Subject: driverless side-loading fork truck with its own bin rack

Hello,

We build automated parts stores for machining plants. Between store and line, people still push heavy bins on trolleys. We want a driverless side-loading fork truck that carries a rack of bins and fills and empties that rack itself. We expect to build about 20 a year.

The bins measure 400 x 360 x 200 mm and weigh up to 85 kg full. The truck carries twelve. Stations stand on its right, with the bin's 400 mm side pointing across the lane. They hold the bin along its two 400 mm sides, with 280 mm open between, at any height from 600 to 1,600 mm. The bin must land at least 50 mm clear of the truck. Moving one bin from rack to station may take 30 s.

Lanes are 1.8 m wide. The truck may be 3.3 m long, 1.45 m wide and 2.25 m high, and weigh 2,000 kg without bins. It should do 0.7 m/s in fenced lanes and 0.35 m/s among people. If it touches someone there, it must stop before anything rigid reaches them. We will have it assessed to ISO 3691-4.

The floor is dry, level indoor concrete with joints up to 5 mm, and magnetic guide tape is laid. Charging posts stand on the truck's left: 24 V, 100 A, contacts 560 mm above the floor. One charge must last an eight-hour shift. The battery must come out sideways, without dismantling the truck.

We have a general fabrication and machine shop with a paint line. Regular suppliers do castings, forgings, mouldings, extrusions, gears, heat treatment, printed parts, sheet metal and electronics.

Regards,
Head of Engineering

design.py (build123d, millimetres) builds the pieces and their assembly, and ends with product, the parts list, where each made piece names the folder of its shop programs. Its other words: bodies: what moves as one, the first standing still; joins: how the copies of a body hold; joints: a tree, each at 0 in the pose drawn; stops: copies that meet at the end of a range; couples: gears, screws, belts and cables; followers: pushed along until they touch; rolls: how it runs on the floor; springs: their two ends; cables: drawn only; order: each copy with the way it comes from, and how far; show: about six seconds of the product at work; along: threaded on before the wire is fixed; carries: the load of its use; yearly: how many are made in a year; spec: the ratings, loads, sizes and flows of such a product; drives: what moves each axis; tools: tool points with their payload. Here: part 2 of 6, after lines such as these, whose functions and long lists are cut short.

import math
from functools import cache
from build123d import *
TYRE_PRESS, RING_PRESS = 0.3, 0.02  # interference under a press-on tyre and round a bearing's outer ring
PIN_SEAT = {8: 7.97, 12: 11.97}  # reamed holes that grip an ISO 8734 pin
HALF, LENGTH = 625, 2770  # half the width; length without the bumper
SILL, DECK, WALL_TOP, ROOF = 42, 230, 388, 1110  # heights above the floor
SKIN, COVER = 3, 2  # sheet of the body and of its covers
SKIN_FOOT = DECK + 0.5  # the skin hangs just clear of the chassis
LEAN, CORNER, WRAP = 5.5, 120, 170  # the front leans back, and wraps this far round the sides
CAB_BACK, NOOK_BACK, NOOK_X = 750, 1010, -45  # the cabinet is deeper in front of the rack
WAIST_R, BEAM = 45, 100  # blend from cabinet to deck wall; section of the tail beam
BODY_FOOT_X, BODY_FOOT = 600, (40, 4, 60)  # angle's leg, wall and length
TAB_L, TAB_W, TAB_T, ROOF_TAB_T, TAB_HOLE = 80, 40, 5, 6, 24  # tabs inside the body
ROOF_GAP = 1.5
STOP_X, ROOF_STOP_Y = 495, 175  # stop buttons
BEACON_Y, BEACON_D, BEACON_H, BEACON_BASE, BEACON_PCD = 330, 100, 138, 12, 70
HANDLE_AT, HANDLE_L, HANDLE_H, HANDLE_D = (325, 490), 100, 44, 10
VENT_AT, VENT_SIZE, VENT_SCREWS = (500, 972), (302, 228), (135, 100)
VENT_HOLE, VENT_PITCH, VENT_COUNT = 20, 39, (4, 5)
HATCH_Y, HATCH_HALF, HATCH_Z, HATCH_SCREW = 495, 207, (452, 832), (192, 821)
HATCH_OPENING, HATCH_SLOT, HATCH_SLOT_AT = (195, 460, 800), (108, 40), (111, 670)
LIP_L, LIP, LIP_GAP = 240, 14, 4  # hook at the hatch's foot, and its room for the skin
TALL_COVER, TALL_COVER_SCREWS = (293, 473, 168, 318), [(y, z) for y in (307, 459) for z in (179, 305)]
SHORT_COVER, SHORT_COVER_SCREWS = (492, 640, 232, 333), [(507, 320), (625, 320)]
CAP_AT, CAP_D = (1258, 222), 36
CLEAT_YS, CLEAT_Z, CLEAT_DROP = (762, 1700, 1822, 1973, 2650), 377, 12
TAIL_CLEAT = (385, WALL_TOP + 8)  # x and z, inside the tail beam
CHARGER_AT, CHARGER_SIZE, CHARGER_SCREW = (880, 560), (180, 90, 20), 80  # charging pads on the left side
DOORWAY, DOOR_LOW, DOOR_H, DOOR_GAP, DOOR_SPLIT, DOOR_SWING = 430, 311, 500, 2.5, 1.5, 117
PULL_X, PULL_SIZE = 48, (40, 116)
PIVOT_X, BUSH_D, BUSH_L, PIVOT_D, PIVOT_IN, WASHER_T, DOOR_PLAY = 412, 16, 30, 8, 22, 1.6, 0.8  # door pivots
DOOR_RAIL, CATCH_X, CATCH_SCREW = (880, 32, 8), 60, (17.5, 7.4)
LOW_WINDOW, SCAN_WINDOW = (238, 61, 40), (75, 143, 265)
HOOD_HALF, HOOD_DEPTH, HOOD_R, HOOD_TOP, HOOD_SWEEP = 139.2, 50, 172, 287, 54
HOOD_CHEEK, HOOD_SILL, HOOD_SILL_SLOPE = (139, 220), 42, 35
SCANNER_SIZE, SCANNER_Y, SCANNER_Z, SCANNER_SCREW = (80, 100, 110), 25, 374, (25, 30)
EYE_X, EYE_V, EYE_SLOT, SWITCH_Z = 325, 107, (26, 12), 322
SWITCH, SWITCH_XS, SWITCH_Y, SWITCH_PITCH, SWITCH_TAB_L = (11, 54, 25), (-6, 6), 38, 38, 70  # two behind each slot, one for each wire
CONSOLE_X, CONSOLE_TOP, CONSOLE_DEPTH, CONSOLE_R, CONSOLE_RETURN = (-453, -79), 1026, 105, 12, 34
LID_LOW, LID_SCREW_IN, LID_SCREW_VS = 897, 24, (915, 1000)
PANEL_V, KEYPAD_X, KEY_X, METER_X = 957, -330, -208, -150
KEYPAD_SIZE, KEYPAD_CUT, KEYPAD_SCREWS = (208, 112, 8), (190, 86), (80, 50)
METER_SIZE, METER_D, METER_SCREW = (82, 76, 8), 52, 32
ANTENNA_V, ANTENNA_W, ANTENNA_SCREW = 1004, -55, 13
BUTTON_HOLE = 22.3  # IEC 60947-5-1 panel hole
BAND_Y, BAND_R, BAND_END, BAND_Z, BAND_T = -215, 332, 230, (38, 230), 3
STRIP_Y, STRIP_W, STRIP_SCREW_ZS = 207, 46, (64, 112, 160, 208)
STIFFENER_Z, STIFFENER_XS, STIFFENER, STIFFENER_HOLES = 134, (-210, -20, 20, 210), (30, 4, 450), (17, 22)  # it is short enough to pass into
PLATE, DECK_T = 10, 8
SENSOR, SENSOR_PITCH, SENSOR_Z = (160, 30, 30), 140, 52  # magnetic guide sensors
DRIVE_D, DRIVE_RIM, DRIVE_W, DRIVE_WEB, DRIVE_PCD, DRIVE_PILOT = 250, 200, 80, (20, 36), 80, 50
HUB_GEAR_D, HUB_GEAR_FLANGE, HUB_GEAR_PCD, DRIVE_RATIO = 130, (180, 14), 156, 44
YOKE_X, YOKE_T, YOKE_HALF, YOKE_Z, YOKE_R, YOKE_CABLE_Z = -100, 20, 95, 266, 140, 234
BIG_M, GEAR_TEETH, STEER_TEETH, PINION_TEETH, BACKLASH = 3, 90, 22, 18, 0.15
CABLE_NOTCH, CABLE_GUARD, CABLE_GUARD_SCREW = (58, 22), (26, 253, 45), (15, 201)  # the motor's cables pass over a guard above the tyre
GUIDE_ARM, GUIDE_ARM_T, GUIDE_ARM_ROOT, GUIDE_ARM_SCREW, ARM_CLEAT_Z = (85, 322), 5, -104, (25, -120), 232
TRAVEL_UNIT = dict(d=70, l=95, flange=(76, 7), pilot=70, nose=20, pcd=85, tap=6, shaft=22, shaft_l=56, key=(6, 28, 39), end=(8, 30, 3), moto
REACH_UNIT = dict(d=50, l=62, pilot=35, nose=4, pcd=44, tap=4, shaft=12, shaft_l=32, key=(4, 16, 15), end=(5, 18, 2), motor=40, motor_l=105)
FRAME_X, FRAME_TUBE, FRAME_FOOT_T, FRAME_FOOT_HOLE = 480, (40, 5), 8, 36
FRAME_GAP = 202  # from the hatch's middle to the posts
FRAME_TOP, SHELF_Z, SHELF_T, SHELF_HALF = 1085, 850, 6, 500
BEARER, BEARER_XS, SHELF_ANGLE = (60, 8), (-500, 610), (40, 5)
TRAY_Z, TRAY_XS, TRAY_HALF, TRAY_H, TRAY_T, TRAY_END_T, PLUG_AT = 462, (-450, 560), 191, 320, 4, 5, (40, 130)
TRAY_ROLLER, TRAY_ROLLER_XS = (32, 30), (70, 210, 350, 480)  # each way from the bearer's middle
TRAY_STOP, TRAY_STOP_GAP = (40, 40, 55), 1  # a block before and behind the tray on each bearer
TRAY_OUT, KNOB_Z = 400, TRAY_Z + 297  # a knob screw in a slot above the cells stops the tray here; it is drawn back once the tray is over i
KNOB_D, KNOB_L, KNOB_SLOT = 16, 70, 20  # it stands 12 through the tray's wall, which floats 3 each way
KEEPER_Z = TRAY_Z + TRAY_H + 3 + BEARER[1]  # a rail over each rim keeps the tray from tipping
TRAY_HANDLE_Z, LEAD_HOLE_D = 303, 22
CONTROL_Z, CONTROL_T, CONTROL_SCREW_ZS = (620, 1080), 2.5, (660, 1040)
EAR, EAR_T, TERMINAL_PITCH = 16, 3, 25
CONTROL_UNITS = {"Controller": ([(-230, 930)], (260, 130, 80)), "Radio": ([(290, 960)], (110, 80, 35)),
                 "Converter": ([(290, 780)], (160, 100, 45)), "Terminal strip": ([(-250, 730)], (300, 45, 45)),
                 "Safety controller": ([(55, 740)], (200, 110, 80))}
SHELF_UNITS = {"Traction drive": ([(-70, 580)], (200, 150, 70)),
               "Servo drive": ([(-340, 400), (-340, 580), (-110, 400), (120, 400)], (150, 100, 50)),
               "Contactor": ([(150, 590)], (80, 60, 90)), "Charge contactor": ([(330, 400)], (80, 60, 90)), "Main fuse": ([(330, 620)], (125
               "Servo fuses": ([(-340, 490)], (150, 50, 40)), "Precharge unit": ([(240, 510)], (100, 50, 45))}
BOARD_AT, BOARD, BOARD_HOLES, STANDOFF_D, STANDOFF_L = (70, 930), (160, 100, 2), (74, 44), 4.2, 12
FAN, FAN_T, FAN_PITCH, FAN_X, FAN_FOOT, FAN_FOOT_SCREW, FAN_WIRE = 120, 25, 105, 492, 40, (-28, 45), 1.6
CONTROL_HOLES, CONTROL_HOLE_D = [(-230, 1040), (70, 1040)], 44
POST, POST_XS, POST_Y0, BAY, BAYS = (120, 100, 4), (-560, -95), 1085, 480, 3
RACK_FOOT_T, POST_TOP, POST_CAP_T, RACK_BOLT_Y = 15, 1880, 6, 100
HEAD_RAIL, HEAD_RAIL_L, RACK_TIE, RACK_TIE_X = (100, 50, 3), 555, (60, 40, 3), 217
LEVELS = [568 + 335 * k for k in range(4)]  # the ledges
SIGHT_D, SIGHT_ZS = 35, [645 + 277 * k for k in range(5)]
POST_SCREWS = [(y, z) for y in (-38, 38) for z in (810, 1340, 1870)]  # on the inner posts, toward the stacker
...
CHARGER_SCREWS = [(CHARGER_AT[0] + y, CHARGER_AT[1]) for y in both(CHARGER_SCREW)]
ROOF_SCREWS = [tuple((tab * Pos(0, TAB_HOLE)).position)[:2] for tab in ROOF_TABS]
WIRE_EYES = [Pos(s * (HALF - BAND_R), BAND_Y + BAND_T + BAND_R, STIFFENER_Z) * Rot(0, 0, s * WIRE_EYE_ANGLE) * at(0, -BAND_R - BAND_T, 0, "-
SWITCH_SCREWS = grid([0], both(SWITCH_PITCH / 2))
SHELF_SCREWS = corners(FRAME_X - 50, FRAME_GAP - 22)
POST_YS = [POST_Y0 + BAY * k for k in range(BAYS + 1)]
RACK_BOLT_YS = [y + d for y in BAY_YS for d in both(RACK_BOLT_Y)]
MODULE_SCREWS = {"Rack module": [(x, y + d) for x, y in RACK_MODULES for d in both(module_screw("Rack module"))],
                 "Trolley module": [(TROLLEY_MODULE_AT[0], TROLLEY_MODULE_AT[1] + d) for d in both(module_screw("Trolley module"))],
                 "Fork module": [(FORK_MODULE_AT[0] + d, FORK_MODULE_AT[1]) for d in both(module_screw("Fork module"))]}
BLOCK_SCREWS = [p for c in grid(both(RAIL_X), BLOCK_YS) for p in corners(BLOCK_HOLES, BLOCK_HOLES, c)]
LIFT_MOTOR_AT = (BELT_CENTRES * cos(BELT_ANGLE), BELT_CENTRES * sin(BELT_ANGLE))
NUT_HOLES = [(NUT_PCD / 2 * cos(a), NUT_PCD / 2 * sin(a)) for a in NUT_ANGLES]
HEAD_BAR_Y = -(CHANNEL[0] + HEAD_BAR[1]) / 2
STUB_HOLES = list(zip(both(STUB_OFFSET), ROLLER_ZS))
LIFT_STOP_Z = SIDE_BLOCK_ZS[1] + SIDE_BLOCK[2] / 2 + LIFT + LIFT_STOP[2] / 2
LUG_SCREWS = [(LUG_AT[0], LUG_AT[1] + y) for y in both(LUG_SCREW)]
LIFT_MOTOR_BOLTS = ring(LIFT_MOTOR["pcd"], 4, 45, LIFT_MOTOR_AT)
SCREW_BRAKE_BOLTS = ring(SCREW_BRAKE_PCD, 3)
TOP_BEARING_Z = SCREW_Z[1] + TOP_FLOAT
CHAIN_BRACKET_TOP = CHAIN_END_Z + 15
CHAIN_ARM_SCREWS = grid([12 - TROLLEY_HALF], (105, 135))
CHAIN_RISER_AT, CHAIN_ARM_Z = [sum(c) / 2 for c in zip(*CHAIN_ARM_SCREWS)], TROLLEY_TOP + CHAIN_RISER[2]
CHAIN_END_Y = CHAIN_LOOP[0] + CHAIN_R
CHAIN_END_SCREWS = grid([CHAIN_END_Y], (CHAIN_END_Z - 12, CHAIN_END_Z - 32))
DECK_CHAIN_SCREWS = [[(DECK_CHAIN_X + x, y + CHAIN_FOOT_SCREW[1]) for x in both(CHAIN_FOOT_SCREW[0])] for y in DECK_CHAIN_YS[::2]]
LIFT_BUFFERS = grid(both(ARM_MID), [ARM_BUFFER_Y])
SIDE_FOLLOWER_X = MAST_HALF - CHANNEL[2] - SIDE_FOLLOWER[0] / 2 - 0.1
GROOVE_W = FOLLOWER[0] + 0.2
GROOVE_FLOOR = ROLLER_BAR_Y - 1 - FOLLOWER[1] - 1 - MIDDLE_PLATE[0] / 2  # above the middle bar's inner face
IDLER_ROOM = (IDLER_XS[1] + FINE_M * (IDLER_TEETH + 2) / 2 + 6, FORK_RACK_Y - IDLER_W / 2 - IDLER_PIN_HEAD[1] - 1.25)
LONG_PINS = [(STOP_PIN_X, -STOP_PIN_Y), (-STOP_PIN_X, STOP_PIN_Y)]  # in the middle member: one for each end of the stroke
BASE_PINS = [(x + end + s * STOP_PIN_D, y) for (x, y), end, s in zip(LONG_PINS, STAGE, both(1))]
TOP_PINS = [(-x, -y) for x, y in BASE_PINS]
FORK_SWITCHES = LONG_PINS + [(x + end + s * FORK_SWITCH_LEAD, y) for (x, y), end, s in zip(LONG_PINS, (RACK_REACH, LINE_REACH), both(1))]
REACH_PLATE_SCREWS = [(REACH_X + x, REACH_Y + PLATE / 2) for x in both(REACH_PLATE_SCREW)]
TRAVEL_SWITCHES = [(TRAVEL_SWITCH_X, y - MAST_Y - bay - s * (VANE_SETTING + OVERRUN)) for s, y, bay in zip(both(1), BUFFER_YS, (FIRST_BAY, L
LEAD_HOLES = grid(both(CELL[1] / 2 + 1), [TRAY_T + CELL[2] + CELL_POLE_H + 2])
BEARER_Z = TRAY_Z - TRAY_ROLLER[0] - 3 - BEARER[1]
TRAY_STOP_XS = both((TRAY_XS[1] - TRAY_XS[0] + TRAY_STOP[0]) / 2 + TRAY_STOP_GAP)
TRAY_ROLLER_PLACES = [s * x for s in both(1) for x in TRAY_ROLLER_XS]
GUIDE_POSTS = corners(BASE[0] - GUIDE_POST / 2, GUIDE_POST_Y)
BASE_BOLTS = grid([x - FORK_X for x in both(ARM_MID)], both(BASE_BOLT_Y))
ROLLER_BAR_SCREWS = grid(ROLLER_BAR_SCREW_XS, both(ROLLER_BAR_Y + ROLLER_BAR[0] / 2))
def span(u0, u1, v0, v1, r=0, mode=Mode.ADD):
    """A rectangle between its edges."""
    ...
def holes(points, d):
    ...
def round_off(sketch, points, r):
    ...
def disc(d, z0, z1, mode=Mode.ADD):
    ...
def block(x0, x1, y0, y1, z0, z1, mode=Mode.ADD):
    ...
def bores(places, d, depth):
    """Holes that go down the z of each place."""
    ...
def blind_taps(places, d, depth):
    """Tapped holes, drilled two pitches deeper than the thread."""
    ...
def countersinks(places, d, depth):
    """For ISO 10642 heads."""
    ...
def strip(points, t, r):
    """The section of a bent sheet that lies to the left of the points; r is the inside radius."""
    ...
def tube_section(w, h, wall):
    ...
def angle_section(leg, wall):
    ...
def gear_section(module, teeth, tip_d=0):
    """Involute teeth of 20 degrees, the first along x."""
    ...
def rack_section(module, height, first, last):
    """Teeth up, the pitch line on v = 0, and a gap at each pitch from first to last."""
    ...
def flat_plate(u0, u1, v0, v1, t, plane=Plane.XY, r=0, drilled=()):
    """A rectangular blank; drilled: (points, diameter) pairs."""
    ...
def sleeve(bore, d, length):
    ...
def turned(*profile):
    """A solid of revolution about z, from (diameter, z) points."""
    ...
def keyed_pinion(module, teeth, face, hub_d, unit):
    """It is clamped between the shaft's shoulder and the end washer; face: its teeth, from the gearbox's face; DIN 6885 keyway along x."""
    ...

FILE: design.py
def make_cable_guard():
    """It keeps the motor's cables off the tyre."""
    (half, top, end), x, knee = CABLE_GUARD, YOKE_X + YOKE_T, DRIVE_W / 2 + 1
    with BuildPart() as guard:
        with BuildSketch(Plane.XZ):
            add(strip([(end, top + COVER), (-knee, top + COVER), (x, top + COVER + x + knee), (x, DRIVE_D / 2 + HUB_GEAR_D / 2 + 3)], COVER, COVER))
        extrude(amount=half, both=True)
        bores([at(x + COVER, y, CABLE_GUARD_SCREW[1], "+x") for y in both(CABLE_GUARD_SCREW[0])], CLEAR[5], COVER)
    return guard.part


def make_drive_hub():
    (a, b), half, rim, room = DRIVE_WEB, DRIVE_W / 2, DRIVE_RIM + TYRE_PRESS, DRIVE_RIM - 26
    with BuildPart() as hub:
        add(turned((room, -half), (rim - 2, -half), (rim, 1 - half), (rim, half - 1), (rim - 2, half), (room, half), (room, b),
                   (DRIVE_PILOT, b), (DRIVE_PILOT, a + 1), (DRIVE_PILOT + 2, a), (room, a)))
        bores([at(x, y, b) for x, y in ring(DRIVE_PCD, 6)], CLEAR[10], b - a)
    return hub.part


def make_guide_arm():
    """It turns with the wheel and holds the front guide sensor behind the lower window."""
    half, reach = GUIDE_ARM
    with BuildPart() as arm:
        with BuildSketch(Plane.YZ):
            add(strip([(GUIDE_ARM_ROOT, YOKE_Z), (-reach, YOKE_Z), (-reach, SILL)], GUIDE_ARM_T, 5))
        extrude(amount=half, both=True)
        bores([at(x, GUIDE_ARM_SCREW[1], YOKE_Z) for x in both(GUIDE_ARM_SCREW[0])], CLEAR[8], GUIDE_ARM_T)
        bores([at(x, -reach, SENSOR_Z, "-y") for x in both(SENSOR_PITCH / 2)], 5, GUIDE_ARM_T)
        bores([at(0, -reach, ARM_CLEAT_Z, "-y")], CLEAR[5], GUIDE_ARM_T)
    return arm.part


# ================================================================ Body
def make_front():
    """One sheet, rolled round both corners; x across, y up the slope, z out of the face."""
    level = lambda z: Plane((0, (z - DECK) / cos(LEAN), 0), z_dir=(0, cos(LEAN), sin(LEAN)))
    with BuildPart() as front:
        with BuildSketch(Plane.XZ.offset(20)):
            add(strip([(HALF, -WRAP), (HALF, 0), (-HALF, 0), (-HALF, -WRAP)], SKIN, CORNER - SKIN))
        extrude(amount=DECK - ROOF - 60)
        split(bisect_by=level(SKIN_FOOT), keep=Keep.TOP)
        split(bisect_by=level(ROOF), keep=Keep.BOTTOM)
        with BuildSketch():
            span(*both(DOORWAY), DOOR_LOW, DOOR_HIGH)
            span(*both(SCAN_WINDOW[0]), *SCAN_WINDOW[1:], 5)
            span(*both(LOW_WINDOW[0]), -LOW_WINDOW[1], *LOW_WINDOW[1:])
            with Locations(*grid(both(EYE_X), [EYE_V])):
                RectangleRounded(*EYE_SLOT, 3)
        extrude(amount=-SKIN, mode=CUT)
        bores([SOCKET], 20.5, 2 * SKIN)
    return front.part


def side_outline(back):
    """A side of the body, with its vent and its two small openings."""
    seam = lambda z: front_y(z) + WRAP / cos(LEAN)
    with BuildSketch() as side:
        Polygon((seam(SKIN_FOOT), SKIN_FOOT), (LENGTH, SKIN_FOOT), (LENGTH, WALL_TOP + BEAM), (LENGTH - BEAM, WALL_TOP + BEAM), (LENGTH - BEAM, WALL_TOP),
                (back, WALL_TOP), (back, ROOF), (seam(ROOF), ROOF), align=None)
        with Locations(VENT_AT):
            RectangleRounded(VENT_SIZE[0] - 70, VENT_SIZE[1] - 30, 10, mode=CUT)
        for y0, y1, _, top in (TALL_COVER, SHORT_COVER):
            span(y0 + 30, y1 - 30, DECK + 16, top - 24, 8, CUT)
        holes(SKIN_SCREWS, CLINCH[6][0])
    return side.sketch


def make_right_side():
    with BuildPart() as side:
        with BuildSketch(Plane.YZ) as outline:
            add(side_outline(CAB_BACK))
            round_off(outline, [(CAB_BACK, WALL_TOP)], WAIST_R)
            span(HATCH_Y - HATCH_OPENING[0], HATCH_Y + HATCH_OPENING[0], *HATCH_OPENING[1:], 4, CUT)
            holes(HATCH_SCREWS, CLINCH[6][0])
            holes(grid(CLEAT_YS, [CLEAT_Z]), CLEAR[5])
        extrude(amount=SKIN)
    return side.part


def make_left_side():
    with BuildPart() as side:
        with BuildSketch(Plane.YZ):
            add(side_outline(NOOK_BACK))
            holes([CHARGER_AT], 40)
            holes(CHARGER_SCREWS, CLINCH[6][0])
        extrude(amount=SKIN)
    return side.part


def make_rear_wall():
    with BuildPart() as wall:
        with BuildSketch(Plane.XY.offset(SKIN_FOOT)):
            add(strip([(INSIDE, CAB_BACK), (NOOK_X, CAB_BACK), (NOOK_X, NOOK_BACK), (-INSIDE, NOOK_BACK)], SKIN, SKIN))
        extrude(amount=ROOF - SKIN_FOOT)
        for x, z, d in REAR_HOLES.values():  # cables to the stacker and to the tail
            bores([at(x, CAB_BACK, z, "+y")], d, SKIN)
        bores([at(RACK_HOLE[0], NOOK_BACK, RACK_HOLE[1], "+y")], REAR_HOLES["Small grommet"][2], SKIN)
    return wall.part


def make_tail():
    """The tail wall, folded over at the top into the beam."""
    top = WALL_TOP + BEAM
    with BuildPart() as tail:
        with BuildSketch(Plane.YZ):
            add(strip([(LENGTH, SKIN_FOOT), (LENGTH, top), (LENGTH - BEAM, top), (LENGTH - BEAM, WALL_TOP)], SKIN, SKIN))
        extrude(amount=INSIDE, both=True)
        bores([at(x, LENGTH - BEAM / 2, top) for x in both(STOP_X)], BUTTON_HOLE, SKIN)
        bores([at(TAIL_CLEAT[0], LENGTH - BEAM, TAIL_CLEAT[1], "-y")], CLEAR[5], SKIN)
    return tail.part


def make_body_foot():
    leg, wall, length = BODY_FOOT
    with BuildPart() as foot:
        with BuildSketch(Plane.XZ):
            add(angle_section(leg, wall))
        extrude(amount=length / 2, both=True)
        bores([at(INSIDE - BODY_FOOT_X, 0, wall)], CLEAR[8], wall)
    return foot.part


def make_roof_tab():
    return flat_plate(*both(TAB_L / 2), 0, TAB_W, ROOF_TAB_T, drilled=[([(0, TAB_HOLE)], 6)])


def make_switch_tab():
    return flat_plate(*both(TAB_W / 2), 0, SWITCH_TAB_L, TAB_T, drilled=[(grid(SWITCH_XS, [SWITCH_Y + y for _, y in SWITCH_SCREWS]), CLEAR[4])])


def make_scanner_shelf():
    return flat_plate(*both(SCAN_WINDOW[0] + 15), front_y(SCANNER_Z) + SKIN / cos(LEAN), SCANNER_Y + 55, TAB_T,
                      drilled=[(grid(both(SCANNER_SCREW[0]), [SCANNER_Y + SCANNER_SCREW[1]]), CLEAR[5])])


def make_hood_arch():
    with BuildPart() as arch:
        with BuildSketch():
            Circle(HOOD_R)
            Circle(HOOD_R - SKIN, mode=CUT)
            Polygon((0, 0), *[(2 * HOOD_R * sin(a), 2 * HOOD_R * cos(a)) for a in (HOOD_SWEEP, 0, -HOOD_SWEEP)], align=None, mode=Mode.INTERSECT)
        extrude(amount=HOOD_DEPTH)
    return arch.part


def make_hood_cheek():
    return flat_plate(*HOOD_CHEEK, 0, HOOD_DEPTH, SKIN, Plane.YZ)


def make_hood_sill():
    return flat_plate(*both(HOOD_HALF), -HOOD_SILL, 0, SKIN)

def make_console():
    (x0, x1), v0, v1 = CONSOLE_X, (ROOF - DECK + SKIN * sin(LEAN)) / cos(LEAN), CONSOLE_TOP
    with BuildPart() as console:
        with BuildSketch(Plane.XZ.offset(-v0)):
            add(strip([(x1 - CONSOLE_RETURN, -CONSOLE_DEPTH), (x1, -CONSOLE_DEPTH), (x1, 0), (x0, 0), (x0, -CONSOLE_DEPTH),
                       (x0 + CONSOLE_RETURN, -CONSOLE_DEPTH)], SKIN, CONSOLE_R))
        extrude(amount=v0 - v1)
        with BuildSketch():
            with Locations((KEYPAD_X, PANEL_V)):
                RectangleRounded(KEYPAD_CUT[0] + 1, KEYPAD_CUT[1] + 1, 2)
        extrude(amount=-SKIN, mode=CUT)
        bores([at(KEY_X, PANEL_V)], BUTTON_HOLE, SKIN)
        bores([at(METER_X, PANEL_V)], METER_D + 1, SKIN)
        bores([at(*p) for p in corners(*KEYPAD_SCREWS, (KEYPAD_X, PANEL_V)) + grid([METER_X], [PANEL_V + v for v in both(METER_SCREW)])], CLEAR[4], SKIN)
        bores([at(x, v, -CONSOLE_DEPTH, "-z") for x, v in LID_SCREWS], CLINCH[5][0], SKIN)
        bores([at(x1, ANTENNA_V, ANTENNA_W + w, "+x") for w in both(ANTENNA_SCREW)], CLEAR[4], SKIN)
        bores([at(x1, ANTENNA_V, ANTENNA_W, "+x")], 9, SKIN)
    return console.part


def make_console_lid():
    top = CONSOLE_TOP + COVER
    with BuildPart() as lid:
        with BuildSketch(Plane.YZ.offset(CONSOLE_X[0])):
            add(strip([(LID_LOW, -CONSOLE_DEPTH - 2 * COVER), (top, -CONSOLE_DEPTH - 2 * COVER), (top, 0)], COVER, COVER))
        extrude(amount=CONSOLE_X[1] - CONSOLE_X[0])
        fillet(lid.edges().filter_by(Axis.Y).group_by(Axis.Z)[-1], CONSOLE_R + SKIN)
        bores([at(x, v, -CONSOLE_DEPTH - 2 * COVER, "-z") for x, v in LID_SCREWS], CLEAR[5], COVER)
    return lid.part


def make_lid_washer():
    # It keeps the lid's bend clear of the console's edge
    return sleeve(5.3, 10, COVER)


def make_roof():
    x, y0, back, nook = INSIDE - ROOF_GAP, ROOF_FRONT + ROOF_GAP, CAB_BACK - SKIN - ROOF_GAP, NOOK_X - SKIN - ROOF_GAP
    deep = NOOK_BACK - SKIN - ROOF_GAP
    with BuildPart() as roof:
        with BuildSketch() as outline:
            Polygon((-x, y0), (x, y0), (x, back), (nook, back), (nook, deep), (-x, deep), align=None)
            round_off(outline, grid(both(x), [y0]), CORNER - SKIN)
            round_off(outline, [(nook, deep), (nook, back)], 2 * SKIN)
            span(CONSOLE_X[0] - ROOF_GAP, CONSOLE_X[1] + ROOF_GAP, 0, front_y(ROOF) + CONSOLE_DEPTH + 2, 4, CUT)
            holes(ROOF_SCREWS, CLEAR[6])
            holes(grid(both(STOP_X), [ROOF_STOP_Y]), BUTTON_HOLE)
            holes(ring(BEACON_PCD, 3, 90, (0, BEACON_Y)) + [(HANDLE_AT[0], HANDLE_AT[1] + y) for y in both(HANDLE_L / 2)], CLEAR[5])
            holes([(0, BEACON_Y)], 20)
        extrude(amount=SKIN)
    return roof.part


def make_door():
    with BuildPart() as door:
        with BuildSketch():
            span(DOOR_SPLIT, DOORWAY - DOOR_GAP, *both(DOOR_H / 2), 2)
            with Locations((PULL_X, 0)):
                SlotOverall(PULL_SIZE[1] - 4, PULL_SIZE[0] - 4, rotation=90, mode=CUT)
        extrude(amount=-SKIN)
    return door.part


def make_door_bush():
    return sleeve(PIVOT_D + 0.3, BUSH_D, BUSH_L)


def make_door_rail():
    length, width, t = DOOR_RAIL
    with BuildPart() as rail:
        block(*both(length / 2), 0, t, -SKIN - width, -SKIN)
        bores([at(x, t, PIVOT_W, "+y") for x in both(PIVOT_X)], PIN_SEAT[PIVOT_D], t)
        bores([at(c + x, t, -SKIN - CATCH_SCREW[1], "+y") for c in both(CATCH_X) for x in both(CATCH_SCREW[0])], 3, t)
    return rail.part


def make_vent_panel():
    with BuildPart() as panel:
        with BuildSketch(Plane.YZ):
            RectangleRounded(*VENT_SIZE, 3)
            with GridLocations(VENT_PITCH, VENT_PITCH, *VENT_COUNT):
                Circle(VENT_HOLE / 2, mode=CUT)
            holes(corners(*VENT_SCREWS), CLEAR[6])
        extrude(amount=COVER)
    return panel.part


def make_hatch():
    with BuildPart() as hatch:
        with BuildSketch(Plane.YZ):
            span(*both(HATCH_HALF), *HATCH_Z, 3)
            with Locations(*grid(both(HATCH_SLOT_AT[0]), [HATCH_SLOT_AT[1]])):
                RectangleRounded(*HATCH_SLOT, 14, mode=CUT)
            holes(grid(both(HATCH_SCREW[0]), [HATCH_SCREW[1]]), CLEAR[6])
        extrude(amount=COVER)
    return hatch.part


def make_hatch_spacer():
    return flat_plate(*both(LIP_L / 2), 0.5, 20, -LIP_GAP, Plane.YZ)


def make_hatch_lip():
    return flat_plate(*both(LIP_L / 2), COVER - LIP, 16, -COVER, Plane.YZ.offset(-LIP_GAP), 3)


def make_tall_cover():
    return flat_plate(*TALL_COVER, COVER, Plane.YZ, 3, [(TALL_COVER_SCREWS, CLEAR[6])])


def make_short_cover():
    return flat_plate(*SHORT_COVER, COVER, Plane.YZ, 3, [(SHORT_COVER_SCREWS, CLEAR[6])])


def make_access_cap():
    return sleeve(CLEAR[6], CAP_D, SKIN)


# ================================================================ Bumper
def make_bumper_band():
    """It is sprung between the two clamp strips. The wires carry it and draw it 16 back from its free bow, which leaves 6 to 7 N in each and 5.5 MPa in the band."""
    x = HALF + BAND_T
    with BuildPart() as band:
        with BuildSketch(Plane.XY.offset(BAND_Z[0])):
            add(strip([(-x, BAND_END), (-x, BAND_Y), (x, BAND_Y), (x, BAND_END)], BAND_T, BAND_R))
        extrude(amount=BAND_Z[1] - BAND_Z[0])
        bores([at(s * x, STRIP_Y, z, way) for s, way in SIDES for z in STRIP_SCREW_ZS], CLEAR[6], BAND_T)
        bores([at(u, BAND_Y, STIFFENER_Z, "-y") for u in STIFFENER_XS] + WIRE_EYES, CLEAR[6], 2 * BAND_T)
    return band.part


def make_clamp_strip():
    return flat_plate(*both(STRIP_W / 2), SILL, DECK, SKIN, Plane.YZ, 3, [(grid([0], STRIP_SCREW_ZS), CLEAR[6])])


def make_bumper_stiffener():
    leg, wall, length = STIFFENER
    with BuildPart() as bar:
        with BuildSketch(Plane.YZ):
            add(angle_section(leg, wall))
        extrude(amount=length / 2, both=True)
        bores([at(x, 0, STIFFENER_HOLES[0], "-y") for x in STIFFENER_XS], CLEAR[6], wall)
        bores([at(x, STIFFENER_HOLES[1], wall) for x in both(STIFFENER_XS[-1])], 4.5, wall)  # for the wires
    return bar.part


# ================================================================ Battery frame, tray and plates
def frame_post(top):
    with BuildPart() as post:
        with BuildSketch(Plane.XY.offset(DECK + FRAME_FOOT_T)):
            add(tube_section(FRAME_TUBE[0], *FRAME_TUBE))
        extrude(amount=top - DECK - FRAME_FOOT_T)
        if top > SHELF_Z:
            bores([at(0, -FRAME_TUBE[0] / 2, z, "-y") for z in CONTROL_SCREW_ZS], 5, FRAME_TUBE[1])
            bores([at(0, -FRAME_TUBE[0] / 2, KNOB_Z, "-y")], CLEAR[KNOB_D], FRAME_TUBE[0])
    return post.part


def make_front_post():
    return frame_post(FRAME_TOP)


def make_rear_post():
    return frame_post(SHELF_Z)


def make_frame_foot():
    return flat_plate(*both(FRAME_FOOT_HOLE + 14), *both(25), FRAME_FOOT_T, r=4, drilled=[(grid(both(FRAME_FOOT_HOLE), [0]), CLEAR[8])])


def make_bearer():
    """The tray's rollers stand on its upright leg; its two ends are drilled alike, so that it serves front and rear."""
    half, wall = (BEARER_XS[1] - BEARER_XS[0]) / 2, BEARER[1]
    with BuildPart() as bearer:
        with BuildSketch(Plane.YZ):
            add(angle_section(*BEARER))
        extrude(amount=half, both=True)
        bores([at(x, wall + TRAY_STOP[1] / 2, wall) for x in TRAY_STOP_XS], 8, wall)
        bores([at(x, 0, TRAY_Z - TRAY_ROLLER[0] / 2 - BEARER_Z, "-y") for x in TRAY_ROLLER_PLACES], 10, wall)
    return bearer.part


def make_keeper_rail():
    """It hangs over the tray's rim. The front one's thread holds the knob screw; the rear one's stays empty."""
    with BuildPart() as rail:
        with BuildSketch(Plane.YZ):
            add(angle_section(*BEARER))
        extrude(amount=SHELF_HALF, both=True)
        bores([at(-FRAME_X, BEARER[1], KEEPER_Z - KNOB_Z, "+y")], KNOB_D, BEARER[1])
    return rail.part


def make_tray_stop():
    """The rear pair is the tray's seat; the front pair locks it in, and comes out for a change of battery."""
    with BuildPart() as stop:
        Box(*TRAY_STOP, align=LOW)
        bores([at(z=TRAY_STOP[2])], CLEAR[8], TRAY_STOP[2])
    return stop.part


def make_shelf_angle():
    with BuildPart() as angle:
        with BuildSketch(Plane.YZ):
            add(angle_section(*SHELF_ANGLE))
        extrude(amount=SHELF_HALF, both=True)
        bores([at(x, FRAME_GAP + y, SHELF_ANGLE[1]) for x, y in SHELF_SCREWS if y < 0], 5, SHELF_ANGLE[1])
    return angle.part


def make_tray():
    with BuildPart() as tray:
        with BuildSketch(Plane.YZ.offset(TRAY_XS[0])):
            add(strip([(-TRAY_HALF, TRAY_H), (-TRAY_HALF, 0), (TRAY_HALF, 0), (TRAY_HALF, TRAY_H)], TRAY_T, TRAY_T))
        extrude(amount=TRAY_XS[1] - TRAY_XS[0])
        with BuildSketch(Plane.XZ.offset(TRAY_HALF)):
            with Locations((FRAME_X + (KNOB_SLOT - KNOB_D - TRAY_OUT) / 2, KNOB_Z - TRAY_Z)):
                SlotCenterToCenter(TRAY_OUT, KNOB_SLOT)
        extrude(amount=-TRAY_T, mode=CUT)
    return tray.part


def make_tray_end():
    half = TRAY_HALF - TRAY_T
    with BuildPart() as end:
        with BuildSketch(Plane.YZ) as outline:
            span(*both(half), TRAY_T, TRAY_H)
            round_off(outline, grid(both(half), [TRAY_T]), TRAY_T + 1)
            holes(grid(both(130), [TRAY_H - 22]), 24)  # for crane hooks
            holes(grid(both(PLUG_AT[0]), [PLUG_AT[1]]), 5)
            holes(grid(both(HANDLE_L / 2), [TRAY_HANDLE_Z]), CLEAR[5])
            holes(LEAD_HOLES, LEAD_HOLE_D)
        extrude(amount=TRAY_END_T)
    return end.part


def unit_screws(units):
    return [(u + du, v) for spots, size in units.values() for u, v in spots for du in both((size[0] + EAR) / 2)]


def make_control_plate():
    return flat_plate(*both(SHELF_HALF), *CONTROL_Z, CONTROL_T, r=6, drilled=[
        (grid(both(FRAME_X), CONTROL_SCREW_ZS), CLEAR[5]), (unit_screws(CONTROL_UNITS), CLINCH[5][0]),
        (corners(*BOARD_HOLES, BOARD_AT), STANDOFF_D), (CONTROL_HOLES, CONTROL_HOLE_D), ([(FRAME_X, KNOB_Z)], CLEAR[KNOB_D])])


def make_drive_shelf():
    """The drives' heat spreads into it, and the fan blows over it."""
    return flat_plate(*both(SHELF_HALF), HATCH_Y - FRAME_GAP + 2, HATCH_Y + FRAME_GAP - 2, SHELF_T, r=6, drilled=[
        ([(x, HATCH_Y + y) for x, y in SHELF_SCREWS], CLEAR[5]), (unit_screws(SHELF_UNITS), 5),
        (grid([FAN_X + FAN_FOOT_SCREW[0]], [VENT_AT[0] + y for y in both(FAN_FOOT_SCREW[1])]), 5)])


def make_fan_bracket():
    high = VENT_AT[1] - SHELF_Z - SHELF_T
    with BuildPart() as bracket:
        with BuildSketch(Plane.XZ):
            add(strip([(-FAN_FOOT, 0), (0, 0), (0, high + FAN / 2 + 8)], COVER, COVER))
        extrude(amount=FAN / 2 + 8, both=True)
        bores([at(0, 0, high, "+x")], FAN - 4, COVER)
        bores([at(0, y, z, "+x") for y, z in corners(FAN_PITCH / 2, FAN_PITCH / 2, (0, high))], CLEAR[4], COVER)
        bores([at(FAN_FOOT_SCREW[0], y, COVER) for y in both(FAN_FOOT_SCREW[1])], CLEAR[5], COVER)
    return bracket.part


def make_stop_board():
    return flat_plate(*both(BOARD[0] / 2), *both(BOARD[1] / 2), BOARD[2], drilled=[(corners(*BOARD_HOLES), 3.2)])


# ================================================================ Rack
def rack_post(faces, inner):
    """faces: those that carry shelves. An inner post has sight holes toward the stacker."""
    w, h, wall = POST
    with BuildPart() as post:
        with BuildSketch(Plane.XY.offset(DECK + RACK_FOOT_T)):
            add(tube_section(*POST))
        extrude(amount=POST_TOP - DECK - RACK_FOOT_T)
        bores([at(SHELF_ROLLER_X, WAYS[way][1] * h / 2, z + SHELF_ROLLER_Z, way) for way in faces for z in LEVELS], RIVET_HOLE, wall)
        if inner:
            bores([at(w / 2, 0, z, "+x") for z in SIGHT_ZS], SIGHT_D, wall)
            bores([at(w / 2, y, z, "+x") for y, z in POST_SCREWS], 5, wall)
        else:
            bores([at(w / 2, 0, DECK + 60, "+x")], 6.5, wall)  # vent
    return post.part


def make_inner_front_post():
    return rack_post(["+y"], True)


def make_inner_middle_post():
    return rack_post(["-y", "+y"], True)


def make_inner_rear_post():
    return rack_post(["-y"], True)


def make_outer_front_post():
    return rack_post(["+y"], False)


def make_outer_middle_post():
    return rack_post(["-y", "+y"], False)


def make_outer_rear_post():
    return rack_post(["-y"], False)


def make_rack_foot():
    with BuildPart() as foot:
        block(*both(POST[0] / 2), POST_YS[0] - POST[1] / 2, POST_YS[-1] + POST[1] / 2, 0, RACK_FOOT_T)
        bores([at(0, y, RACK_FOOT_T) for y in RACK_BOLT_YS], CLEAR[8], RACK_FOOT_T)
    return foot.part


def make_post_cap():
    return flat_plate(*both(POST[0] / 2), *both(POST[1] / 2), POST_CAP_T, r=2 * POST[2])


def make_head_rail():
    with BuildPart() as rail:
        with BuildSketch(Plane.YZ):
            add(tube_section(*HEAD_RAIL))
        extrude(amount=HEAD_RAIL_L / 2, both=True)
        bores([at(0, 0, -HEAD_RAIL[1] / 2, "-z")], 6.5, HEAD_RAIL[2])  # vent
    return rail.part


def make_head_rail_cap():
    return flat_plate(*both(HEAD_RAIL[0] / 2), *both(HEAD_RAIL[1] / 2), SKIN, Plane.YZ, 2 * HEAD_RAIL[2])


def make_rack_tie():
    with BuildPart() as tie:
        with BuildSketch(Plane.XZ):
            add(tube_section(*RACK_TIE))
        extrude(amount=(BAY - HEAD_RAIL[0]) / 2, both=True)
        bores([at(0, 0, -RACK_TIE[1] / 2, "-z")], 6.5, RACK_TIE[2])  # vent
    return tie.part


def shelf_rail(sensor):
    """A web that guides the bin, a ledge that carries it, and an ear for each roller; the ledge's top is z = 0. sensor: it has a tab for one."""
    w, high, _ = SHELF_SENSOR
    with BuildPart() as rail:
        with BuildSketch(Plane.YZ.offset(LEDGE_XS[0])):
            add(strip([(0, GUIDE_H), (0, -SKIN), (LEDGE_W, -SKIN)], SKIN, SKIN))
        extrude(amount=LEDGE_XS[1] - LEDGE_XS[0])
        with BuildSketch(Plane.XZ):
            span(*RAIL_XS, 3 * SKIN, GUIDE_H)
            for x in (RAIL_XS[0], RAIL_XS[1] - RAIL_EAR[0]):
                span(x, x + RAIL_EAR[0], -RAIL_EAR[1], GUIDE_H)
            holes([(x + SHELF_ROLLER_X, SHELF_ROLLER_Z) for x in POST_XS], CLEAR[8])
            if sensor:
                span(SHELF_SENSOR_X - w / 2, SHELF_SENSOR_X + w / 2, GUIDE_H - 10, GUIDE_H + high + 2, 3)
                holes([(SHELF_SENSOR_X, GUIDE_H + high / 2)], 15)
                holes([(SHELF_SENSOR_X + x, GUIDE_H + high / 2) for x in both(SHELF_SENSOR_SCREW)], 4)
        extrude(amount=-SKIN)
    return rail.part


def make_front_shelf_rail():
    return shelf_rail(True)


def make_rear_shelf_rail():
    with BuildPart() as rail:
        add(mirror(shelf_rail(False), Plane.XZ, mode=Mode.PRIVATE))
    return rail.part


def make_shelf_stop():
    return flat_plate(*both(SHELF_STOP[0] / 2), SHELF_STOP[1], GUIDE_H, TAB_T, Plane.YZ)


# ================================================================ Stacker
def make_travel_rack():
    # Along y, teeth toward -x, the pitch line on x = 0
    with BuildPart() as rack:
        with BuildSketch(Plane(x_dir=(0, 1, 0), z_dir=(0, 0, 1), origin=(0, 0, 0))):
            add(rack_section(BIG_M, TRAVEL_RACK[0], *TRAVEL_GAPS))
        extrude(amount=TRAVEL_RACK[1])
        bores([at(TRAVEL_RACK_HOLE_IN, y, TRAVEL_RACK[1]) for y in TRAVEL_RACK_HOLES], CLEAR[8], TRAVEL_RACK[1])
    return rack.part


def make_trolley():
    with BuildPart() as trolley:
        with BuildSketch():
            span(*both(TROLLEY_HALF), *TROLLEY_YS, 15)
            span(-70, 90, 95, 250, 30, CUT)
            span(APRON_XS[0] - 8, APRON_XS[1] + 6, TROLLEY_YS[0], APRON_Y, mode=CUT)
            holes(BLOCK_SCREWS + LUG_SCREWS, CLEAR[8])
            holes([(s * x, y) for s in both(1) for x, y in MAST_FOOT_HOLES], 10)
            holes([(0, 0)], HOUSING_PILOT)
            holes(ring(HOUSING_PCD, 4, 45) + LIFT_BUFFERS, 8)
            holes([TRAVEL_MOTOR_AT], TRAVEL_UNIT["pilot"])
            holes(ring(TRAVEL_UNIT["pcd"], 4, 45, TRAVEL_MOTOR_AT), TRAVEL_UNIT["tap"])
            holes(TRAVEL_SWITCHES, 12)
            holes([LIFT_MOTOR_AT], LIFT_MOTOR["pilot"] + 2 * BELT_SETTING)
            holes(LIFT_MOTOR_BOLTS, 5 + 2 * BELT_SETTING)
            holes(CHAIN_ARM_SCREWS, 6)
        extrude(amount=TROLLEY_T)
        blind_taps([at(x, APRON_Y, TROLLEY_T / 2, "-y") for x in APRON_SCREW_XS], 6, 10)
        blind_taps([at(x, y, TROLLEY_T) for x, y in MODULE_SCREWS["Trolley module"]], 4, 11)
    return trolley.part


def make_belt_guard():
    # It hangs from the trolley's front edge to just above the deck, and keeps fingers from the belt and the pinion
    (x0, x1), (z0, z1), y = APRON_XS, APRON_Z, APRON_Y - COVER
    with BuildPart() as guard:
        with BuildSketch(Plane.XY.offset(z0)):
            add(strip([(x0, y + APRON_LEG), (x0, y), (x1, y)], COVER, COVER))
        extrude(amount=z1 - z0)
        with BuildSketch(Plane.XZ.offset(-APRON_Y)):
            span(APRON_SCREW_XS[0] - 15, x1, z0, TROLLEY_TOP)
            holes(grid(APRON_SCREW_XS, [TROLLEY_Z + TROLLEY_T / 2]), CLEAR[6])
        extrude(amount=COVER)
    return guard.part


def make_stop_lug():
    with BuildPart() as lug:
        Box(*LUG, align=HIGH)
        blind_taps([at(0, y) for y in both(LUG_SCREW)], 8, 18)
    return lug.part


def make_chain_arm():
    # It takes the moving end of the deck's cable chain
    x, y = DECK_CHAIN_X - MAST_X, DECK_CHAIN_YS[2] - MAST_Y
    with BuildPart() as arm:
        with BuildSketch():
            span(x - DECK_CHAIN[0] / 2, x + DECK_CHAIN[0] / 2, y - 25, 150, 5)
            span(x - 25, 24 - TROLLEY_HALF, 92, 150, 5)
            holes(CHAIN_ARM_SCREWS, CLEAR[6])
            holes([(u - MAST_X, v - MAST_Y) for u, v in DECK_CHAIN_SCREWS[1]], 5)
        extrude(amount=TAB_T)
    return arm.part


def make_chain_riser():
    # It lifts the chain's moving end, and so widens its loop
    with BuildPart() as riser:
        Box(*CHAIN_RISER, align=LOW)
        bores([at(0, y - CHAIN_RISER_AT[1], CHAIN_RISER[2]) for _, y in CHAIN_ARM_SCREWS], CLEAR[6], CHAIN_RISER[2])
    return riser.part


def upright(right):
    """A channel with its back on x = 0, open toward -x; the left one is turned half round."""
    width, flange, wall = CHANNEL
    front = -1 if right else 1
    with BuildPart() as channel:
        with BuildSketch(Plane.XY.offset(TROLLEY_TOP + MAST_FOOT_T)):
            span(-flange, 0, *both(width / 2))
            span(-flange, -wall, *both(width / 2 - wall), mode=CUT)
        extrude(amount=MAST_TOP - TROLLEY_TOP - MAST_FOOT_T)
        blind_taps([at(x - MAST_HALF, y, MAST_TOP) for x, y in TOP_SCREWS], 4, 11)
        bores([at(HEAD_BAR_SCREW - MAST_HALF, front * width / 2, HEAD_BAR_Z + z, "-y" if right else "+y") for z in HEAD_BAR_SCREW_ZS], 8, wall)
        bores([at(0, -front * SIDE_BLOCK_Y, LIFT_STOP_Z, "+x")], CLEAR[8], wall)
        bores([at(SIDE_FOLLOWER_X - MAST_HALF, -front * width / 2, z, "+y" if right else "-y") for z in SIDE_BLOCK_ZS], KEY_HOLE, wall)
        if right:
            bores([at(0, 0, z, "+x") for z in LIMIT_SCREW_ZS], 5, wall)
            bores([at(0, 0, GUARD_SCREW_Z, "+x")], 6, wall)
    return channel.part


def make_right_upright():
    return upright(True)


def make_left_upright():
    return upright(False)


def make_mast_foot():
    return flat_plate(MAST_FOOT[0], MAST_FOOT[1], *both(MAST_FOOT[2]), MAST_FOOT_T, r=4, drilled=[(MAST_FOOT_HOLES, CLEAR[10])])


def make_mast_tie():
    """It is also the duct from the left of the mast to the cable chain. Its seams lie at the channels' heels, where they pull least on the tracks."""
    with BuildPart() as tie:
        with BuildSketch(Plane.YZ.offset(TIE_XS[0])):
            add(tube_section(TIE[0], *TIE))
        extrude(amount=TIE_XS[1] - TIE_XS[0])
        bores([at(CHAIN_X, 0, -TIE[0] / 2, "-z")], 20, TIE[1])
        bores([at(CHAIN_X, y, -TIE[0] / 2, "-z") for y in both(CHAIN_TOP_SCREW)], 4, TIE[1])
    return tie.part


def make_top_plate():
    return flat_plate(*both(TOP_PLATE[0]), *both(TOP_PLATE[1]), TOP_T, r=4, drilled=[([(s * x, y) for s in both(1) for x, y in TOP_SCREWS], CLEAR[4])])


def make_head_bar():
    length, t, high = HEAD_BAR
    with BuildPart() as bar:
        Box(length, t, high, align=HIGH)
        bores([at(x, -t / 2, z, "-y") for x, z in grid(both(HEAD_BAR_SCREW), HEAD_BAR_SCREW_ZS)], CLEAR[8], t)
        blind_taps([at(x) for x in BRACKET_SCREW_XS], 8, 18)
    return bar.part

def make_head_bracket():
    return flat_plate(*both(BRACKET[0]), HEAD_BAR_Y - HEAD_BAR[1] / 2, BRACKET[1], PLATE, r=4, drilled=[
        (grid(BRACKET_SCREW_XS, [HEAD_BAR_Y]), CLEAR[8]), (ring(TOP_HOUSING_PCD, 4, 45), CLEAR[6])])


def make_head_gusset():
    with BuildPart() as gusset:
        with BuildSketch(Plane.YZ):
            Polygon(*GUSSET, align=None)
        extrude(amount=PLATE / 2, both=True)
    return gusset.part


def make_top_housing():
    """It holds the bearing that steadies the screw's top."""
    (d, high), seat, shoulder = TOP_HOUSING, TOP_BEARING[1] - RING_PRESS, TOP_BEARING_Z + TOP_BEARING[2] - HEAD_BAR_Z
    with BuildPart() as housing:
        add(turned((TOP_BEARING[1] - 5, 0), (TOP_BEARING[1] - 5, shoulder), (seat, shoulder), (seat, 1 - high), (seat + 2, -high), (d - 2, -high), (d, 1 - high), (d, 0)))
        blind_taps([at(x, y) for x, y in ring(TOP_HOUSING_PCD, 4, 45)], 6, 14)
    return housing.part


def make_thrust_housing():
    """It holds the pair of bearings that carry the lifted load; z = 0 is the trolley's top."""
    top, seat, pilot = SCREW_Z[0] - TROLLEY_TOP, THRUST_BEARING[1], HOUSING_PILOT - 0.05
    floor = top - 2 * THRUST_BEARING[2]
    with BuildPart() as housing:
        add(turned((seat - 6, floor - 5), (pilot - 2, floor - 5), (pilot, floor - 4), (pilot, 0), (HOUSING_D, 0), (HOUSING_D, top),
                   (seat + 1, top), (seat, top - 0.5), (seat, floor), (seat - 6, floor)))
        bores([at(x, y, top) for x, y in ring(HOUSING_PCD, 4, 45)], CLEAR[8], top)
    return housing.part


def make_thrust_cover():
    """It shuts the bearings in, and carries the screw's brake."""
    with BuildPart() as cover:
        with BuildSketch():
            Circle(SCREW_BRAKE[0] / 2)
            Circle(THRUST_BEARING[1] / 2 - 4, mode=CUT)
            holes(SCREW_BRAKE_BOLTS, 6)
        extrude(amount=HOUSING_COVER_T)
        countersinks([at(x, y, HOUSING_COVER_T) for x, y in ring(HOUSING_PCD, 4, 45)], 8, HOUSING_COVER_T)
    return cover.part


def make_lift_stop():
    with BuildPart() as stop:
        Box(*LIFT_STOP, align=(Align.MAX, Align.CENTER, Align.CENTER))
        bores([at(way="+x")], 8, LIFT_STOP[0])
    return stop.part


def make_switch_guard():
    """A clear hood over the top limit switch; it lies on the upright's back."""
    y0, y1 = GUARD_YS
    with BuildPart() as guard:
        with BuildSketch(Plane.XY.offset(GUARD_Z[0])):
            add(strip([(0, y0), (GUARD_DEPTH, y0), (GUARD_DEPTH, y1), (0, y1)], COVER, 2 * COVER))
        extrude(amount=GUARD_Z[1] - GUARD_Z[0])
        bores([at(GUARD_DEPTH, 0, GUARD_SCREW_Z, "+x")], CLEAR[6], COVER)
    return guard.part


def make_guard_spacer():
    return sleeve(CLEAR[6], 12, GUARD_DEPTH - COVER)


# ================================================================ Carriage
def make_carriage_arm():
    (y0, y1), (z0, z1) = COLUMN_YS, ARM_Z
    with BuildPart() as arm:
        with BuildSketch(Plane.YZ) as outline:
            Polygon((y0, z0), (200, z0), (ARM_END, z1 - 40), (ARM_END, z1), (y1, z1), (y1, COLUMN_TOP), (y0, COLUMN_TOP), align=None)
            round_off(outline, [(y1, z1)], 15)
            for z in SIDE_BLOCK_ZS:
                span(y0 - 10, SPANNER_GAP[0], z - SPANNER_GAP[1] - 6, z + SPANNER_GAP[1], 4, CUT)
            holes(STUB_HOLES, STUB_D)
        extrude(amount=ARM_T / 2, both=True)
        blind_taps([at(0, FORK_Y + y, z1) for y in both(BASE_BOLT_Y)], 8, 18)
    return arm.part


def make_nut_plate():
    return flat_plate(*both(ARM_X), COLUMN_YS[0], COLUMN_YS[1] - PLATE, -NUT_PLATE_T, drilled=[([(0, 0)], NUT[0] + 0.5), (NUT_HOLES, 6)])


def make_carriage_back():
    return flat_plate(*both(ARM_X), 440, 730, PLATE, Plane.XZ, drilled=[([(0, 610)], 140)])


def make_arm_tie():
    return flat_plate(*both(ARM_X), ARM_Z[1] - 38, ARM_Z[1] - 2, PLATE, Plane.XZ)


def make_side_block():
    with BuildPart() as part:
        Box(*SIDE_BLOCK, align=(Align.MIN, Align.CENTER, Align.CENTER))
        bores([at(SIDE_FOLLOWER_X - ARM_X - ARM_T, SIDE_BLOCK[1] / 2, 0, "+y")], SIDE_COLLAR[0], SIDE_BLOCK[1])
    return part.part


def make_roller_stub():
    """Set in the arm and welded round its collar; z = 0 is the arm's outer face."""
    d, clip_z, seat, (groove, clip, _) = ROLLER_BEARING[0], ROLLER_STANDOFF + ROLLER_BEARING[2], STUB_D - 0.04, CIRCLIP[ROLLER_BEARING[0]]
    with BuildPart() as stub:
        add(turned((0, -ARM_T), (seat - 2, -ARM_T), (seat, 1 - ARM_T), (seat, 0), (STUB_COLLAR, 0), (STUB_COLLAR, ROLLER_STANDOFF), (d, ROLLER_STANDOFF),
                   (d, clip_z + 3.5), (d - 1, clip_z + 4), (0, clip_z + 4)))
        with Locations((0, 0, clip_z)):
            add(sleeve(groove, d + 2, clip + 0.1), mode=CUT)
    return stub.part


def make_main_roller():
    """z = 0 is the shoulder for its bearing."""
    (d, w), seat, (groove, clip, _) = ROLLER, ROLLER_BEARING[1] - RING_PRESS, CIRCLIP[ROLLER_BEARING[1]]
    with BuildPart() as roller:
        add(turned((seat - 7, -4), (d - 4, -4), (d, -2), (d, w - 6), (d - 4, w - 4), (seat + 1, w - 4), (seat, w - 4.5), (seat, 0), (seat - 7, 0)))
        disc(groove, ROLLER_BEARING[2], ROLLER_BEARING[2] + clip + 0.1, CUT)
    return roller.part


# ================================================================ Telescopic fork
def make_fork_base():
    with BuildPart() as base:
        with BuildSketch():
            span(*both(BASE[0]), *both(BASE[1]))
            span(REACH_X - 110, REACH_X + 110, REACH_Y + PLATE - 0.5, 18, 3, CUT)  # the pinions, their plate and the gearmotor stand in these three
            span(REACH_X - REACH_TONGUE - 2, REACH_X + REACH_TONGUE + 2, REACH_Y - 1, 0, 2, CUT)
            span(REACH_X - 28, REACH_X + 28, -195, 0, 5, CUT)
            for x0, x1 in ((-255, -90), (105, 160)):
                for s in both(1):
                    span(x0, x1, s * 145, s * 235, 20, CUT)
            holes(ROLLER_BAR_SCREWS + BASE_BOLTS + GUIDE_POSTS, CLEAR[8])
            holes(grid(FORK_RACK_SCREW_XS, [FORK_RACK_Y]) + REACH_PLATE_SCREWS, CLEAR[5])
            holes(BASE_PINS, PIN_SEAT[STOP_PIN_D])
            holes(FORK_SWITCHES, 12)
            holes(MODULE_SCREWS["Fork module"], 4)
        extrude(amount=-BASE_T)
        blind_taps([at(s * BASE[0], y, -BASE_T / 2, way) for s, way in SIDES for y in both(END_PLATE_SCREW)], 5, 12)
    return base.part


def make_fork_end_plate():
    with BuildPart() as plate:
        with BuildSketch(Plane.YZ):
            span(*both(BASE[1]), *END_PLATE_Z, 3)
            span(*both(FORK_TOP[0]), BASE_Z - 0.5, TOP_Z, 3, CUT)
            holes(grid(both(END_PLATE_SCREW), [BASE_Z - BASE_T / 2]), CLEAR[5])
        extrude(amount=END_PLATE_T)
    return plate.part


def make_roller_bar():
    """Two stand on the base, and two hang from the top."""
    t, high, length = ROLLER_BAR
    with BuildPart() as bar:
        Box(length, t, high, align=LOW)
        bores([at(x, t / 2, MIDDLE_Z - GROOVE_OFF - BASE_Z, "+y") for x in FOLLOWER_XS], FOLLOWER_STUD[0], t)
        bores([at(x, t / 2, MIDDLE_Z - GROOVE_OFF - BASE_Z, "+y") for x in SIDE_PAD_XS], PIN_SEAT[SIDE_PAD[1]], t)
        blind_taps([at(x, way="-z") for x in ROLLER_BAR_SCREW_XS], 8, 18)
    return bar.part


def make_side_pad():
    """Its cone leads it into the groove; z = 0 is the roller bar's face."""
    (d, spigot), high = SIDE_PAD, ROLLER_BAR_Y - MIDDLE_PLATE[0] / 2 - GROOVE_FLOOR - SIDE_PAD_PLAY
    seat = spigot + 0.05
    return turned((0, -10), (seat - 1, -10), (seat, -9), (seat, 0), (d, 0), (d, high - 1), (d - 7, high), (0, high))


def make_middle_bar():
    """The followers of base and top run in its two grooves; y = 0 is its inner face."""
    (t, high), half, (lead, flare) = MIDDLE_BAR, MIDDLE_BAR_L / 2, GROOVE_LEAD
    flank = [(-half, GROOVE_W / 2 + flare), (lead - half, GROOVE_W / 2), (half - lead, GROOVE_W / 2), (half, GROOVE_W / 2 + flare)]
    with BuildPart() as bar:
        block(*both(half), 0, t, *both(high / 2))
        with BuildSketch(Plane.XZ.offset(-t)):
            with Locations(*grid([0], both(GROOVE_OFF))):
                Polygon(*[(x, -z) for x, z in flank], *flank[::-1], align=None)
        extrude(amount=t - GROOVE_FLOOR, mode=CUT)
        with Locations(*[at(x, t, 0, "+y") for x in MIDDLE_SCREW_XS]):
            CounterBoreHole(CLEAR[6] / 2, 5.5, 7)
        bores([at(x, t, 0, "+y") for x in (0, *IDLER_XS)], PIN_SEAT[IDLER_PIN[0]], t)
    return bar.part


def make_middle_plate():
    half, t = MIDDLE_PLATE[0] / 2, MIDDLE_PLATE[1]
    with BuildPart() as plate:
        with BuildSketch():
            span(*both(MEMBER_L / 2), *both(half))
            span(*both(IDLER_ROOM[0]), IDLER_ROOM[1], 2 * half, 7, CUT)
            holes(grid(FORK_RACK_SCREW_XS, [0]), CLEAR[5])
            holes(LONG_PINS, PIN_SEAT[STOP_PIN_D])
        extrude(amount=t / 2, both=True)
        blind_taps([at(x, WAYS[way][1] * half, 0, way) for way in ("-y", "+y") for x in MIDDLE_SCREW_XS], 6, 20)
    return plate.part


def make_fork_top():
    half, t = FORK_TOP
    with BuildPart() as top:
        with BuildSketch():
            span(*both(MEMBER_L / 2), *both(half), 10)
            holes(TOP_PINS, PIN_SEAT[STOP_PIN_D])
        extrude(amount=t)
        countersinks([at(x, y, t) for x, y in ROLLER_BAR_SCREWS], 8, t)
        countersinks([at(x, FORK_RACK_Y, t) for x in FORK_RACK_SCREW_XS], 5, t)
    return top.part


def make_fork_rack():
    # Along x, teeth up, the pitch line on z = 0
    with BuildPart() as rack:
        with BuildSketch(Plane.XZ):
            add(rack_section(FINE_M, FORK_RACK, *both(FORK_GAPS)))
        extrude(amount=FORK_RACK / 2, both=True)
        blind_taps([at(x, 0, FINE_M - FORK_RACK, "-z") for x in FORK_RACK_SCREW_XS], 5, 11)
    return rack.part


def bushed_gear(teeth):
    with BuildPart() as gear:
        with BuildSketch():
            add(gear_section(FINE_M, teeth))
            Circle(IDLER_BUSH[1] / 2, mode=CUT)
        extrude(amount=IDLER_W / 2, both=True)
    return gear.part


def make_idler():
    # It rolls between the fixed rack and the top's rack, and so doubles the stroke
    return bushed_gear(IDLER_TEETH)


def make_link_gear():
    return bushed_gear(LINK_TEETH)


def make_idler_pin():
    # All five bushed gears run on it, with 0.04 of play in a bush of H7; z = 0 is its shoulder
    (seat, deep), (head, t), d, length = IDLER_PIN, IDLER_PIN_HEAD, IDLER_BUSH[0] - 0.04, IDLER_W + 2 * IDLER_PLAY
    seat += 0.01
    return turned((0, -deep), (seat - 1, -deep), (seat, 1 - deep), (seat, 0), (d, 0), (d, length), (head, length), (head, length + t), (0, length + t))


def make_reach_pinion():
    return bushed_gear(REACH_TEETH)


MOTOR_FACE = (-REACH_UNIT["shaft_l"] - 0.5, -PLATE - IDLER_PLAY)


def make_motor_gear():
    return keyed_pinion(FINE_M, MOTOR_TEETH, MOTOR_FACE, REACH_HUB, REACH_UNIT)


def make_reach_plate():
    # It hangs under the base and holds the gearmotor and the pinions' pins; its tongue stands in the base's window
    top = ARM_Z[1] - REACH_Z
    with BuildPart() as plate:
        with BuildSketch(Plane.XZ):
            span(*both(REACH_PLATE_SCREW + 8), -27, top)
            span(*both(REACH_TONGUE), 0, 26)
            Circle(REACH_UNIT["pilot"] / 2, mode=CUT)
            holes([(x - REACH_X, 0) for x in REACH_XS], PIN_SEAT[IDLER_PIN[0]])
        extrude(amount=-PLATE)
        countersinks([at(x, PLATE, z, "+y") for x, z in ring(REACH_UNIT["pcd"], 4, 45)], REACH_UNIT["tap"], PLATE)
        blind_taps([at(x, PLATE / 2, top) for x in both(REACH_PLATE_SCREW)], 5, 12)
    return plate.part


def make_guide_post():
    high = GUIDE_POST_TOP - BASE_Z
    with BuildPart() as post:
        Box(GUIDE_POST, GUIDE_POST, high, align=LOW)
        blind_taps([at(way="-z")], 8, 18)
        blind_taps([at(z=high)], 6, 14)
        blind_taps([at(GUIDE_POST / 2, 0, z - BASE_Z, "+x") for z in BIN_GUIDE_SCREW_ZS + CHAIN_BRACKET_ZS], 6, 12)
    return post.part


def make_bin_guide():
    """Its rolled ends lead the bin in."""
    x = BASE[0] + SKIN
    with BuildPart() as guide:
        with BuildSketch(Plane.XY.offset(BIN_GUIDE_Z[0])):
            add(strip([(-x, BASE[1]), (-x, BIN_GUIDE_Y), (x, BIN_GUIDE_Y), (x, BASE[1])], SKIN, BIN_GUIDE_R))
        extrude(amount=BIN_GUIDE_Z[1] - BIN_GUIDE_Z[0])
        bores([at(s * x, GUIDE_POST_Y, z, way) for s, way in SIDES for z in BIN_GUIDE_SCREW_ZS], CLEAR[6], SKIN)
    return guide.part


def make_chain_bracket():
    """From the fork's front corner to the moving end of the mast's cable chain. Its top edge works the limit switch."""
    y = FORK_Y - GUIDE_POST_Y
    with BuildPart() as bracket:
        with BuildSketch(Plane.YZ):
            span(CHAIN_END_Y - 22, y - 35, 425, CHAIN_BRACKET_TOP, 4)
            span(CHAIN_END_Y, y + 18, END_PLATE_Z[1] + 2, BIN_GUIDE_Z[0] - 2, 4)
            holes(grid([y], CHAIN_BRACKET_ZS), CLEAR[6])
            holes(CHAIN_END_SCREWS, CLEAR[5])
        extrude(amount=SKIN)
    return bracket.part


# ================================================================ Standard parts
@cache
def make_screw(size):
    """The head bears on z = 0; a countersunk head or a set screw has its top there."""
    standard, thread = size.split()
    d, length = (int(n) for n in thread[1:].split("x"))
    top, key = {"ISO4762": (d, HEX_KEY[d]), "ISO7380": (0.55 * d, 0.62 * d)}.get(standard, (0, d / 2))
    with BuildPart() as screw:
        disc(d, -length, 0)
        if standard == "ISO4762":
            disc(CAP_HEAD[d], 0, top)
        elif standard == "ISO7380":
            r = BUTTON_HEAD[d] / 2
            with BuildSketch(Plane.XZ):
                with BuildLine():
                    Polyline((0.4 * d, top), (0, top), (0, 0), (r, 0), (r, 0.08 * d))
                    RadiusArc((0.4 * d, top), (r, 0.08 * d), 1.1 * d)
                make_face()
            revolve(axis=Axis.Z)
        elif standard == "ISO10642":
            Cone(d / 2, 1.12 * d, 0.62 * d, align=HIGH)
        with BuildSketch(Plane.XY.offset(top)):
            RegularPolygon(key / 2, 6, major_radius=False)
        extrude(amount=-0.4 * d, mode=CUT)
    return screw.part
